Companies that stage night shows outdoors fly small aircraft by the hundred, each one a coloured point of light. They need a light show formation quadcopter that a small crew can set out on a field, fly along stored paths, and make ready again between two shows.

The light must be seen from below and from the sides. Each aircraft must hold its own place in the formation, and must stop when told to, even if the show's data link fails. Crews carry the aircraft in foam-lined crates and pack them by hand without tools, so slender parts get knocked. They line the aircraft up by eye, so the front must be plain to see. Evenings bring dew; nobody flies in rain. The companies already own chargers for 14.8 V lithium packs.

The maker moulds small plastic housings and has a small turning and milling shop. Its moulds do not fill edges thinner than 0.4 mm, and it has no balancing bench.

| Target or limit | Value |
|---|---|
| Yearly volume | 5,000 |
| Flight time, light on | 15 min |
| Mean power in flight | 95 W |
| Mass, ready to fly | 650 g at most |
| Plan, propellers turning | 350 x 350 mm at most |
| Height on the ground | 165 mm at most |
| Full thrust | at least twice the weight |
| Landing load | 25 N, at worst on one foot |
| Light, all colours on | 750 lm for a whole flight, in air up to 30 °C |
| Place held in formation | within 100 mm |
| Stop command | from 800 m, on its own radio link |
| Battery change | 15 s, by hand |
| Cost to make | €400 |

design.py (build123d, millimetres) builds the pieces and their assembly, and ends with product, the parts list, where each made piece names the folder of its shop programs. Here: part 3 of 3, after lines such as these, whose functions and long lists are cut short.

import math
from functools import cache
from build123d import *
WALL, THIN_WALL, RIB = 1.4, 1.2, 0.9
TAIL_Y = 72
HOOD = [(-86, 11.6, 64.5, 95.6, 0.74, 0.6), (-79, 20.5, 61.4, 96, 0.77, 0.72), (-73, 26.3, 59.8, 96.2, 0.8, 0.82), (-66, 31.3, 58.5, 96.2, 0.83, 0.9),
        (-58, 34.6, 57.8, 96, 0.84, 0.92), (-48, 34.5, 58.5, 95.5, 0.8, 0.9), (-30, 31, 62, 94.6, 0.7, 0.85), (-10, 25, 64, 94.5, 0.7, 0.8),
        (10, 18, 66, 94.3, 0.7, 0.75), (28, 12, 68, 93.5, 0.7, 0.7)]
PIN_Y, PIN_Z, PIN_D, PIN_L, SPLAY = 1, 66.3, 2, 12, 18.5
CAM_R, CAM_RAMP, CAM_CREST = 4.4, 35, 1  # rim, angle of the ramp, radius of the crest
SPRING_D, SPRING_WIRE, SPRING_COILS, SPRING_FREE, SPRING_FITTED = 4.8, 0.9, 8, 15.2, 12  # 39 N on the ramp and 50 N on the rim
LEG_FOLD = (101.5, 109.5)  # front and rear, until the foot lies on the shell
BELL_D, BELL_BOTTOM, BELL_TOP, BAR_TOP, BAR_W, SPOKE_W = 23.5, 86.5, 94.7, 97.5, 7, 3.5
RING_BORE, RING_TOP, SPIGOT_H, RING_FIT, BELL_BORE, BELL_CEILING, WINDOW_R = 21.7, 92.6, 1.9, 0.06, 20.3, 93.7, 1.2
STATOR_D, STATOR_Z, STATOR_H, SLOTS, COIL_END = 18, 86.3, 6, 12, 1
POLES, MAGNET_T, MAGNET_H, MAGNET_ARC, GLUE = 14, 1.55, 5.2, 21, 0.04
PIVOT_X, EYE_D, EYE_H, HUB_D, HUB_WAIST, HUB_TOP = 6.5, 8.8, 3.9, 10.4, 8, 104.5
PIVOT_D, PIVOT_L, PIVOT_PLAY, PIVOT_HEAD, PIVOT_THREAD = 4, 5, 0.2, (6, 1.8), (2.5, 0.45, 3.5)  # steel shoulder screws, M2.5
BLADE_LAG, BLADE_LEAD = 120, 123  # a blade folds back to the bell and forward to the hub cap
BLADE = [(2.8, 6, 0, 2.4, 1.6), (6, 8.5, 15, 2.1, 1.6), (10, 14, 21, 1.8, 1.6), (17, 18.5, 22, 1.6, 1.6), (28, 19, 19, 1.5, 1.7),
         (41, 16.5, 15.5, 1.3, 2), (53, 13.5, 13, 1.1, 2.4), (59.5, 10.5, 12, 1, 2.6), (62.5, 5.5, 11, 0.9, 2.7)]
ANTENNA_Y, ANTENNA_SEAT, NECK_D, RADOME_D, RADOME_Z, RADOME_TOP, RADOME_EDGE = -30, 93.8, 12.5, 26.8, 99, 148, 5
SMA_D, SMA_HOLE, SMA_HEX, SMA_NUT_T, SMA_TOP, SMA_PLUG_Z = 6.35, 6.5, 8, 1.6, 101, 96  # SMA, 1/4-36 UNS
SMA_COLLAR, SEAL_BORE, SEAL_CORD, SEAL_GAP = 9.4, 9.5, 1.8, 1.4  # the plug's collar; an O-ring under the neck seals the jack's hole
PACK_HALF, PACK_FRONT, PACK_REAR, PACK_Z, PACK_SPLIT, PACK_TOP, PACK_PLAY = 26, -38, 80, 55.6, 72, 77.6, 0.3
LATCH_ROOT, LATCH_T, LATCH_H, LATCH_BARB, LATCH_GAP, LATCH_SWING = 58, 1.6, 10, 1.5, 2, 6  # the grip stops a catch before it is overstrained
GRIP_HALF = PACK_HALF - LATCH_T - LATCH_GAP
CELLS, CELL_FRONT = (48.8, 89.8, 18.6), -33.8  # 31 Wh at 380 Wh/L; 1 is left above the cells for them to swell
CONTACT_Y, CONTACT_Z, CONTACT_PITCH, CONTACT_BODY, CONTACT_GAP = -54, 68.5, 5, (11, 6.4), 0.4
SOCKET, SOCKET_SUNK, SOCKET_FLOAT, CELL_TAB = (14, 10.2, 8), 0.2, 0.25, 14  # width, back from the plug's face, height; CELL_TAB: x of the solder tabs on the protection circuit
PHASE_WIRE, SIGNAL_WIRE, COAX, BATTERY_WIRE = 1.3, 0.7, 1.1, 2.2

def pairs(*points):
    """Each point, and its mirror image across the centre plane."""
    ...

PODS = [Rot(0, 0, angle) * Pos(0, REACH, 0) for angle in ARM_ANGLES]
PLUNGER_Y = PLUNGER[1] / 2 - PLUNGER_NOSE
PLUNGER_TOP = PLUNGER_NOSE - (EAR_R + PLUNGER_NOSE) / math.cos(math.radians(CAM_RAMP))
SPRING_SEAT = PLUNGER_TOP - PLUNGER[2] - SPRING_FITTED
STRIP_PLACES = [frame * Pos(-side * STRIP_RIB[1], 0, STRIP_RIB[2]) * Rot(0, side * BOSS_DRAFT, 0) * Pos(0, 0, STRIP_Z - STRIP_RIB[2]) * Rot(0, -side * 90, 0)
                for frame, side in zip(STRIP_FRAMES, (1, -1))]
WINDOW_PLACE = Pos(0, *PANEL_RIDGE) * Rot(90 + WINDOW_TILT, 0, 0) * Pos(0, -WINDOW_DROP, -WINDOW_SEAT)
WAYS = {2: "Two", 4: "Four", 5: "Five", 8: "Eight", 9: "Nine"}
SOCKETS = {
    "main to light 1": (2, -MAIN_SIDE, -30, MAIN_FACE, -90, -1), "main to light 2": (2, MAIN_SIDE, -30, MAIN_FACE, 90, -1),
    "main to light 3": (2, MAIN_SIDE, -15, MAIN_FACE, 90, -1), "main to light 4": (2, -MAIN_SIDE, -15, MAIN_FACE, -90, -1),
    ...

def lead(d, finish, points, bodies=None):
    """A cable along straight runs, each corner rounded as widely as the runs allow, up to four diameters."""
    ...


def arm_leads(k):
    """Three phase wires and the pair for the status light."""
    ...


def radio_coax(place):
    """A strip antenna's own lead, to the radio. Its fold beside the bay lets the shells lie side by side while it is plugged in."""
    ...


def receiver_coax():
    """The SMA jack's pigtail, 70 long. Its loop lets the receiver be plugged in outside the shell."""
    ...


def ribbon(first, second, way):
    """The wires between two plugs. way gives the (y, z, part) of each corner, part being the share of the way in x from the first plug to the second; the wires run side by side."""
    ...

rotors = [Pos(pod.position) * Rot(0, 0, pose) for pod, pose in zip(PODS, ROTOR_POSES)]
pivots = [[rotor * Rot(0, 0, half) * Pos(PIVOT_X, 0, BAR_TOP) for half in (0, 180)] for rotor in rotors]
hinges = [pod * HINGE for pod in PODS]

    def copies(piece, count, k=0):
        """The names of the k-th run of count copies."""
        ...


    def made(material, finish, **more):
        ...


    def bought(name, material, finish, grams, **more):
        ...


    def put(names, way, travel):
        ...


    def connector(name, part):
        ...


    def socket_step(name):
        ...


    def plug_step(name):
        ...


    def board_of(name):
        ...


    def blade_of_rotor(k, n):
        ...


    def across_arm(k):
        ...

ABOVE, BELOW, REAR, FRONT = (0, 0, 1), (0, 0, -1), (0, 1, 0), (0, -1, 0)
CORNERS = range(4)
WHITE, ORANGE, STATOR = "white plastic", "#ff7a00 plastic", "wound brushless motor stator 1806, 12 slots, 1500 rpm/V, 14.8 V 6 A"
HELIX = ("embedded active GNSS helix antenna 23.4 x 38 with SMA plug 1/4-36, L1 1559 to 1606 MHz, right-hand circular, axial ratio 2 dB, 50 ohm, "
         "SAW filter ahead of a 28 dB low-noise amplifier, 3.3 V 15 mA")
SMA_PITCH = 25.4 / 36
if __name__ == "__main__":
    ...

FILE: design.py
    pieces = {
        **{name: made("PC-ABS", WHITE) for name in ("Upper shell", "Lower shell", "Nose panel", "Tail cover", "Pod cap", "Leg", "Lamp collar", "Lamp guard")},
        **{name: made("PC-ABS V0", WHITE) for name in ("Battery bay", "Battery case", "Battery lid")},
        **{name: made("PA6-GF30", WHITE) for name in ("Anticlockwise blade", "Clockwise blade", "Hub cap")},
        **{name: made("PA6-GF30", ORANGE) for name in ("Front anticlockwise blade", "Front clockwise blade")},  # they show the front from above
        **{name: made("PC", WHITE) for name in ("Pod lens", "Diffuser")},
        **{name: made("PC", "black plastic") for name in ("Nose window", "Radome", "Antenna base")},
        **{name: made("FR4", "green plastic") for name in ("Main board", "RTK board", "Compass board", "Radio board", "IMU board")},
        **{name: made("FR4", WHITE) for name in ("Lamp board", "Status light board")},
        **{name: made("silicone", "light grey rubber") for name in ("Button", "Thermal pad")},  # the pad is ceramic-filled on glass cloth, so it bears its screws
        **{name: made("foam", "dark grey foam") for name in ("IMU foam", "IMU tape", "Barometer gasket", "Barometer foam")},
        "Foot pad": made("rubber EPDM", "white rubber"),
        "Plunger": made("acetal (POM)", WHITE),
        "Leg spring": made("stainless steel 304", "stainless steel"),
        "Motor base": made("aluminium 6061-T6", "aluminium"),
        "Bell cap": made("aluminium 6061-T6", "aluminium", threads=[{"male": False, "d": PIVOT_THREAD[0], "pitch": PIVOT_THREAD[1], "from": [x, 0, BAR_TOP], "to": [x, 0, BELL_CEILING]} for x, in pairs((PIVOT_X,))]),
        "Flux ring": made("mild steel S235", "nickel"),
        "Motor shaft": made("stainless steel 420", "blackened steel"),
        "Heat spreader": made("aluminium 5052-H32", "aluminium"),
        "Heat sink": made("aluminium 6063-T6", "aluminium"),
        "Shield can": made("nickel silver", "nickel"),
        "IMU weight": made("stainless steel 304", "stainless steel"),
    }
    for name in ("Battery case", "Antenna base"):
        pieces[name]["set"] = True
    for name, piece in pieces.items():
        piece["folder"] = name.lower().replace(" ", "_")
    pieces |= {
        **{name: {"bought": "TAPPING 2x6"} for name in ("Shell screw", "Panel screw", "Collar screw", "Guard screw", "Bay screw", "Main board screw")},
        **{name: {"bought": "TAPPING 2x8"} for name in ("Cover screw", "Pod screw", "Lamp screw")},
        **{name: {"bought": "TAPPING 2x5"} for name in ("Sensor screw", "Plug screw")},
        "Motor screw": {"bought": "ISO7045 M2x4"},  # with a nylon locking patch, which is not drawn
        "Hub screw": bought("low head shoulder screw 4 x 5, M2.5, class 12.9, with locking patch", "alloy steel 42CrMo4", "blackened steel", 1,
                            threads=[{"male": True, "d": PIVOT_THREAD[0], "pitch": PIVOT_THREAD[1], "from": [0, 0, 0], "to": [0, 0, -PIVOT_THREAD[2]]}]),
        "Antenna seal": {"bought": f"ORING {SEAL_BORE}x{SEAL_CORD}", "finish": "black rubber"},  # EPDM, 70 Shore A
        "Shaft clip": {"bought": "DIN6799 2.3"},
        "Bearing outer ring": {"bought": "BEARING 683"},
        "Bearing inner ring": {"bought": "BEARING 683"},
        "Shim": bought("shim washer 3 x 4.5 x 0.2", "stainless steel 304", "stainless steel", 0.013),  # the lower one is picked from 0.1 to 0.3 for an end play of 0.05
        "Hinge pin": bought("hinge pin 2 x 12, knurled in the middle", "stainless steel 304", "stainless steel", 0.3),
        "Stator core": bought(STATOR, "electrical steel M270-35A", "dark grey paint", 4.6),
        "Stator winding": bought(STATOR, "copper", "copper", 3.4),
        "Magnet": bought("arc magnet N48SH 21.6 x 18.5 x 5.2, 21 degrees", "NdFeB", "nickel", 0.22),
        "Cell pack": bought("lithium polymer battery 4S 14.8 V 2100 mAh 15C with 25 A fuse, protection circuit, balancer and thermistor", "lithium polymer", "aluminium", 180),
        "Battery socket": bought("battery blade socket, 2 poles, 5 mm pitch, 30 A", "PA6-GF30", "black plastic", 2),
        "Battery plug": bought("battery blade plug, right angle, with mounting foot, 2 poles, 5 mm pitch, 30 A", "PA6-GF30", "black plastic", 4),
        "SMA jack": bought("SMA bulkhead jack, right angle, 1/4-36, with a 70 mm U.FL pigtail", "brass C360", "gold", 3.5, threads=[{"male": True, "d": SMA_D, "pitch": SMA_PITCH, "from": [0, 0, SMA_TOP], "to": [0, 0, ANTENNA_SEAT - WALL]}]),
        "SMA nut": bought("SMA panel nut 1/4-36", "brass C360", "gold", 0.3, threads=[{"male": False, "d": SMA_D, "pitch": SMA_PITCH, "from": [0, 0, ANTENNA_SEAT], "to": [0, 0, ANTENNA_SEAT + SMA_NUT_T]}]),
        "Helix antenna": bought(HELIX, "FR4", "copper", 5),
        "SMA plug": bought(HELIX, "brass C360", "gold", 2, threads=[{"male": False, "d": SMA_D, "pitch": SMA_PITCH, "from": [0, 0, SMA_PLUG_Z], "to": [0, 0, SMA_TOP]}]),
        "Strip antenna": bought("self-adhesive strip antenna 34 x 3.6, 915 MHz and 2.4 GHz, 50 ohm, with 200 mm of 1.13 mm lead and its U.FL plug", "PET", "light grey plastic", 0.3),
        "Coax plug": bought("U.FL coaxial connector, socket with its plug", "brass C260", "gold", 0.1),
        **{f"{word}-way {part}": bought(f"JST SH {ways}-way {part}, 1 A", "PA6", "#e8e0c8 plastic", 0.03 * ways) for ways, word in WAYS.items() for part in ("socket", "plug")},
    }

    bodies, joints, joins, stops, drives, followers, springs = {"airframe": ["Upper shell-1"]}, [], [], [], [], [], []
    for k in CORNERS:
        n, axis = k + 1, [*PODS[k].position][:2]
        bodies[f"rotor {n}"] = [*(f"{name}-{n}" for name in ("Bell cap", "Flux ring", "Motor shaft", "Shaft clip", "Hub cap")), *copies("Magnet", POLES, k),
                                *copies("Bearing inner ring", 2, k), *copies("Shim", 2, k), *copies("Hub screw", 2, k)]
        joints.append({"name": f"rotor {n}", "type": "hinge", "on": "airframe", "moves": f"rotor {n}", "at": [*axis, STATOR_Z], "axis": [0, 0, 1]})
        drives.append({"joint": f"rotor {n}", "by": [f"Stator core-{n}", f"Magnet-{k * POLES + 1}"], "rated": 0.025, "peak": 0.035, "speed": 16000 * 6})
        for m in range(2):
            name = f"blade {n}{'ab'[m]}"
            bodies[name] = [blade_of_rotor(k, m)]
            joints.append({"name": name, "type": "hinge", "on": f"rotor {n}", "moves": name, "at": [*pivots[k][m].position], "axis": [0, 0, (-1) ** k],
                           "range": [-BLADE_LAG, BLADE_LEAD], "holds_by": "load"})  # spinning throws it out straight
            stops += [{"joint": name, "at": -BLADE_LAG, "between": [*bodies[name], f"Bell cap-{n}"]}, {"joint": name, "at": BLADE_LEAD, "between": [*bodies[name], f"Hub cap-{n}"]}]
        fold = LEG_FOLD[k // 2]
        bodies[f"leg {n}"] = [f"Leg-{n}", f"Foot pad-{n}", f"Leg spring-{n}"]
        joints.append({"name": f"leg {n}", "type": "hinge", "on": "airframe", "moves": f"leg {n}", "at": [*hinges[k].position], "axis": [*-across_arm(k)],
                       "range": [0, fold], "holds_by": [f"Plunger-{n}", f"Pod cap-{n}"], "lifted": True})
        seat, tip = ((hinges[k] * Pos(0, PLUNGER_Y, SPRING_SEAT + z)).position for z in (0, SPRING_FITTED))
        bodies[f"plunger {n}"] = [f"Plunger-{n}"]
        joints.append({"name": f"plunger {n}", "type": "slide", "on": f"leg {n}", "moves": f"plunger {n}", "at": [*tip], "axis": [*(seat - tip).normalized()], "range": [0, CAM_R + PLUNGER_TOP]})
        followers.append({"joint": f"plunger {n}", "between": [f"Plunger-{n}", f"Pod cap-{n}"], "toward": -1})
        springs.append({"copy": f"Leg spring-{n}", "from": [f"leg {n}", [*seat]], "to": [f"plunger {n}", [*tip]]})
        stops += [{"joint": f"leg {n}", "at": 0, "between": [f"Leg-{n}", f"Pod cap-{n}"]}, {"joint": f"leg {n}", "at": fold, "between": [f"Leg-{n}", "Lower shell-1"]}]
        joins += [[f"Stator core-{n}", f"Motor base-{n}", "glue"], [f"Flux ring-{n}", f"Bell cap-{n}", "press"], [f"Motor shaft-{n}", f"Bell cap-{n}", "press"],
                  *([race, f"Motor base-{n}", "press"] for race in copies("Bearing outer ring", 2, k)),
                  *([race, f"Motor shaft-{n}", "press"] for race in copies("Bearing inner ring", 2, k)),  # a push fit, size on size, so that the bell comes off
                  *([magnet, f"Flux ring-{n}", "glue"] for magnet in copies("Magnet", POLES, k)),
                  [f"Hinge pin-{n}", f"Pod cap-{n}", "press"], [f"Foot pad-{n}", f"Leg-{n}", "glue"], [f"Pod lens-{n}", f"Pod cap-{n}", "glue"]]
    bodies["battery"] = ["Battery case-1", "Battery lid-1", "Cell pack-1", "Battery socket-1"]
    joints.append({"name": "battery", "type": "slide", "on": "airframe", "moves": "battery", "at": [0, 0, CONTACT_Z], "axis": [*REAR], "range": [0, TAIL_Y - CONTACT_Y + 2],
                   "comes_out": True, "after": {"right catch": LATCH_SWING, "left catch": LATCH_SWING}, "holds_by": ["Battery case-1", "Lower shell-1"]})
    stops.append({"joint": "battery", "at": 0, "between": ["Battery case-1", "Battery bay-1"]})
    # The two welds are ultrasonic: battery case and antenna base are moulded with an energy director, and drawn as welded
    joins += [["Nose window-1", "Nose panel-1", "glue"], ["Diffuser-1", "Lamp collar-1", "snap"], ["Heat sink-1", "Heat spreader-1", "glue"],
              ["SMA plug-1", "Antenna base-1", "glue"], ["Radome-1", "Antenna base-1", "weld"],
              ["Battery lid-1", "Battery case-1", "weld"], ["Cell pack-1", "Battery case-1", "glue"], ["Battery plug-1", "Main board-1", "solder"],
              *([pad, other, "glue"] for pad in copies("IMU foam", 4) for other in ("Main board-1", "IMU weight-1")),
              ["IMU tape-1", "IMU weight-1", "glue"], ["IMU board-1", "IMU tape-1", "glue"],
              ["Barometer gasket-1", "IMU board-1", "glue"], ["Barometer foam-1", "Barometer gasket-1", "glue"],
              ["Shield can-1", "RTK board-1", "solder"], ["Coax plug-1", "RTK board-1", "solder"],
              *([f"Coax plug-{n + 1}", "Radio board-1", "solder"] for n in (1, 2)), *([f"Strip antenna-{n}", "Lower shell-1", "glue"] for n in (1, 2)),
              *([connector(name, "socket"), board_of(name), "solder"] for name in SOCKETS), *([connector(name, "plug"), connector(name, "socket"), "press"] for name in SOCKETS)]

    # A finished bell is to be balanced with a dab of epoxy putty under its cap; the putty and that step are left out
    # The lower bearing goes in last, under a punch that bears on both its rings; until then an anvil reaches the upper one's inner ring through the tube
    def motor_steps(k):
        n = k + 1
        (lower, upper), (lower_inner, upper_inner), (lower_shim, upper_shim) = (copies(name, 2, k) for name in ("Bearing outer ring", "Bearing inner ring", "Shim"))
        bell = [{"put": [f"Bell cap-{n}"]}, put(f"Flux ring-{n}", BELOW, 5), put(copies("Magnet", POLES, k), BELOW, 8), put(f"Motor shaft-{n}", ABOVE, 20)]
        return [{"group": f"bell {n}", "steps": bell},
                {"group": f"motor {n}", "steps": [{"put": [f"Motor base-{n}"]}, put([upper, upper_inner], ABOVE, 5),
                                                   put([f"Stator core-{n}", f"Stator winding-{n}"], ABOVE, 12), put(upper_shim, ABOVE, 3), put(f"@bell {n}", ABOVE, 18),
                                                   put([lower, lower_inner], BELOW, 6), put(lower_shim, BELOW, 4),
                                                   put(f"Shaft clip-{n}", rotors[k].position - (rotors[k] * Pos(1, 0, 0)).position, 12)]}]

    def leg_steps(k):
        n, down = k + 1, (hinges[k] * Pos(0, 0, -1)).position - hinges[k].position
        leg = [{"put": [f"Leg-{n}"]}, put(f"Foot pad-{n}", BELOW, 3), put(f"Leg spring-{n}", -down, 26), put(f"Plunger-{n}", -down, 14)]
        return [{"group": f"leg {n}", "steps": leg}, put(f"@leg {n}", down, 10), put(f"Hinge pin-{n}", across_arm(k), PIN_L + 1)]

    def pod_steps(k):
        n, light = k + 1, f"status light {k + 1}"
        return [{"group": light, "steps": [{"put": [f"Status light board-{n}"]}, socket_step(light), plug_step(light)]},
                {"group": f"cap {n}", "steps": [{"put": [f"Pod cap-{n}"]}, put(f"Pod lens-{n}", ABOVE, 3)]},
                put(f"@{light}", BELOW, 8), put(f"@cap {n}", BELOW, 10), put(copies("Pod screw", 2, k), BELOW, 12)]

    order = [
        *(step for k in CORNERS for step in motor_steps(k)),
        {"group": "antenna", "steps": [{"put": ["Antenna base-1"]}, put(["Helix antenna-1", "SMA plug-1"], ABOVE, 8), put("Radome-1", ABOVE, 45)]},
        {"group": "receiver", "steps": [{"put": ["RTK board-1"]}, socket_step("RTK"), put("Shield can-1", ABOVE, 5), put("Coax plug-1", ABOVE, 5), plug_step("RTK")]},
        {"group": "compass", "steps": [{"put": ["Compass board-1"]}, socket_step("compass"), plug_step("compass")]},
        {"group": "radio", "steps": [{"put": ["Radio board-1"]}, socket_step("radio"), put(["Coax plug-2", "Coax plug-3"], ABOVE, 5), plug_step("radio")]},

        {"group": "inertial unit", "steps": [{"put": ["IMU board-1"]}, socket_step("IMU"), put("Barometer gasket-1", ABOVE, 5), put("Barometer foam-1", ABOVE, 5),
                                             put("IMU tape-1", BELOW, 3), put("IMU weight-1", BELOW, 3), put(copies("IMU foam", 4), BELOW, 3), plug_step("IMU")]},
        {"group": "controller", "steps": [{"put": ["Main board-1"]}, *(socket_step(name) for name in SOCKETS if name.startswith("main")), put("Battery plug-1", BELOW, 5),
                                          put(copies("Plug screw", 2), ABOVE, 8), plug_step("main to IMU"), put("@inertial unit", ABOVE, 6)]},
        {"group": "lamp board", "steps": [{"put": ["Lamp board-1"]}, socket_step("lamp"), plug_step("lamp")]},
        {"group": "cooler", "steps": [{"put": ["Heat spreader-1"]}, put("Thermal pad-1", BELOW, 3)]},
        {"group": "lamp", "steps": [{"put": ["Lamp collar-1"]}, put("@cooler", BELOW, 15), put("@lamp board", BELOW, 6), put(copies("Lamp screw", 4), BELOW, 10),
                                    put("Heat sink-1", ABOVE, 10), put("Diffuser-1", BELOW, 10)]},
        {"group": "nose", "steps": [{"put": ["Nose panel-1"]}, put("Nose window-1", (WINDOW_PLACE * Pos(0, 0, 1)).position - WINDOW_PLACE.position, 4)]},
        {"group": "belly", "steps": [{"put": ["Lower shell-1"]}, *(put(name, (place * Pos(0, 0, 1)).position - place.position, 6) for name, place in zip(copies("Strip antenna", 2), STRIP_PLACES)),
                                     put("@nose", FRONT, 5), put(copies("Panel screw", 2), REAR, 8), put("@lamp", BELOW, 5),
                                     put(copies("Collar screw", 2), ABOVE, 30), put("Lamp guard-1", REAR, 65), put(copies("Guard screw", 4), ABOVE, 30), put("Battery bay-1", ABOVE, 25), put(copies("Bay screw", 4), ABOVE, 25)]},
        {"group": "tail", "steps": [{"put": ["Tail cover-1"]}, put("Button-1", BELOW, 14)]},
        {"group": "pack", "steps": [{"put": ["Battery case-1"]}, put(["Cell pack-1", "Battery socket-1"], ABOVE, 18), put("Battery lid-1", ABOVE, 6)]},  # cells and socket come wired together
        {"put": ["Upper shell-1"]},
        put([f"@motor {k + 1}" for k in CORNERS], ABOVE, 8), put(copies("Motor screw", 12), BELOW, 12),
        put("SMA jack-1", BELOW, 25), put("SMA nut-1", ABOVE, 9),
        put(["@receiver", "@compass"], BELOW, 15), put(copies("Sensor screw", 4), BELOW, 18),  # the pigtail is plugged on first, with the receiver held outside the shell
        put("@controller", BELOW, 18), put(copies("Main board screw", 4), BELOW, 14),
        put("@radio", ABOVE, 12), put("@tail", ABOVE, 12), put(copies("Cover screw", 4), BELOW, 15),  # the belly lies alongside, and its antennas' plugs go up through the deck's slot
        *(plug_step(name) for name in SOCKETS if name.startswith("main") and name != "main to IMU"),
        put("@belly", BELOW, 30), put(copies("Shell screw", 8), BELOW, 30),
        *(step for k in CORNERS for step in pod_steps(k) + leg_steps(k)),
        put("Antenna seal-1", ABOVE, 9), put("@antenna", ABOVE, 9),
        put([blade_of_rotor(k, n) for k in CORNERS for n in range(2)], ABOVE, 8), put(copies("Hub cap", 4), ABOVE, 8), put(copies("Hub screw", 8), ABOVE, 12),
        put("@pack", REAR, TAIL_Y - CONTACT_Y + 2),
    ]

    # Rails: VBAT, 14.8 V and 25 A at most, from the cell pack through its blade connector to a plane of the main board;
    #   +5V, 2 A, from the main board's step-down converter, which the button starts; +3V3 from a regulator on each of the main, RTK and radio boards.
    # Motors 1 to 4: a sensorless gate driver and a bridge of six MOSFETs each on the main board, cut off at 8 A, which the driver's own amplifier
    #   reads from a shunt by a pair of sense tracks. The four bridges and their shunts lose 1.2 W at rated torque.
    #   Three 22 AWG wires in each arm carry 6 A at most. All four are wired alike; the drivers of 2 and 4 are strapped to turn clockwise.
    # Lamp: VBAT, 0.9 A behind a 2 A fuse, four colour signals and a thermistor by a 9-way lead through the belly. The lamp board holds a 13 V converter and the current sinks.
    #   All four colours, 850 lm, burn through a flight. On the ground, with no air moving, the controller dims them together at 85 C and reports it.
    # Status lights: +5V, 15 mA each, by a pair in each arm with a plug at both ends.
    # RTK receiver: +5V, a serial port and two grounds by a 5-way lead; it feeds the helix antenna's amplifier through the coaxial lead.
    # Inertial unit with barometer, and compass: +3V3 and I2C by a 4-way lead each.
    # Radio: +5V, a serial port, the kill line and the button by an 8-way lead; the strip antenna in each cheek plugs in with its own lead.
    # Button: it switches the aircraft on and off. It and the kill line clear a latch, which keeps all four drivers off until they are started anew.
    # The boards are varnished against dew, the deck drains over the tail and the antenna's foot is sealed; the aircraft is not made for rain.
    # A bead of silicone holds the soldered wires at their pads and along each arm; it is not drawn
    tab_y = CELL_FRONT - 1.2 - BATTERY_WIRE / 2
    cables = [
        *(cable for k in CORNERS for cable in arm_leads(k)), *(radio_coax(place) for place in STRIP_PLACES), receiver_coax(),
        *ribbon("main to RTK", "RTK", [(-68, None, 0), (-68, None, 1)]),
        *ribbon("main to compass", "compass", [(-64.5, None, 0), (-64.5, None, 1)]),
        *ribbon("main to IMU", "IMU", [(14, None, 0), (14, None, 1)]),  # a slack loop, which leaves the weight free
        *ribbon("main to radio", "radio", [(24.2, None, 0), (25.6, None, 1)]),
        *ribbon("main to lamp", "lamp", [(-77, None, 0), (-77, 76.5, 0), (-56, 76.5, 0), (-56, 71.5, 0), (-75, 71.5, 0.3), (-75, 66, 0.3),  # folds that let the shells part by 50
                                         (-54, 58.8, 1), (-42, 54.5, 1), (-37, 53.85, 1), (-30, 53.85, 1), (-30, 47, 1), (-29.5, None, 1)]),
        *(lead(BATTERY_WIRE, f"{colour} rubber", [(math.copysign(CELL_TAB, x), tab_y, CONTACT_Z), (x, tab_y, CONTACT_Z), (x, CONTACT_Y + SOCKET[1], CONTACT_Z)], ["battery"] * 3)
          for (x,), colour in zip(pairs((CONTACT_PITCH / 2,)), ("red", "black"))),
    ]

    product = {
        "name": "Outdoor light show quadcopter",
        "yearly": 5000,
        "pieces": pieces,
        "bodies": bodies,
        "joins": joins,
        "joints": joints,
        "stops": stops,
        "followers": followers,
        "springs": springs,
        "limbs": [{"name": f"{word} catch", "of": "Battery case-1", "at": [side * (PACK_HALF - LATCH_T / 2), LATCH_ROOT, PACK_SPLIT], "axis": [0, 0, side], "range": [0, LATCH_SWING],
                   "box": [[min(side * (GRIP_HALF + 1), side * (PACK_HALF + 2)), LATCH_ROOT + 0.2, PACK_Z], [max(side * (GRIP_HALF + 1), side * (PACK_HALF + 2)), PACK_REAR + 1, PACK_TOP]]}
                  for word, side in (("right", 1), ("left", -1))],
        "drives": drives,
        "balances": True,
        "cables": cables,
        "order": order,
        "show": [{"light": True, "seconds": 0.5},
                 {"move": {f"rotor {k + 1}": 540 * (-1) ** k for k in CORNERS}, "seconds": 1.5},
                 {"move": {f"rotor {k + 1}": 3600 * (-1) ** k for k in CORNERS}, "seconds": 4, "steady": True}],
        "spec": {"grams": 576, "size": [None, None, RADOME_TOP], "volts": 14.8, "watts": 95, "run_hours": 0.25,
                 "loads": [{"on": "Upper shell-1", "newtons": 25, "way": [*BELOW], "at": [0, 0, HOOD[-2][3]]},  # a landing at 4.4 g
                           {"on": "Bell cap-1", "newtons": 4, "way": [*ABOVE], "at": [*rotors[0].position + (0, 0, BAR_TOP)]},
                           {"on": "Front anticlockwise blade-1", "newtons": 150, "way": [*(pivots[0][0] * Pos(1, 0, 0)).position - pivots[0][0].position],
                            "at": [*(pivots[0][0] * Pos(BLADE[4][0], 0, BLADE[4][4])).position]}]},  # a blade's pull at 16,000 rpm
    }
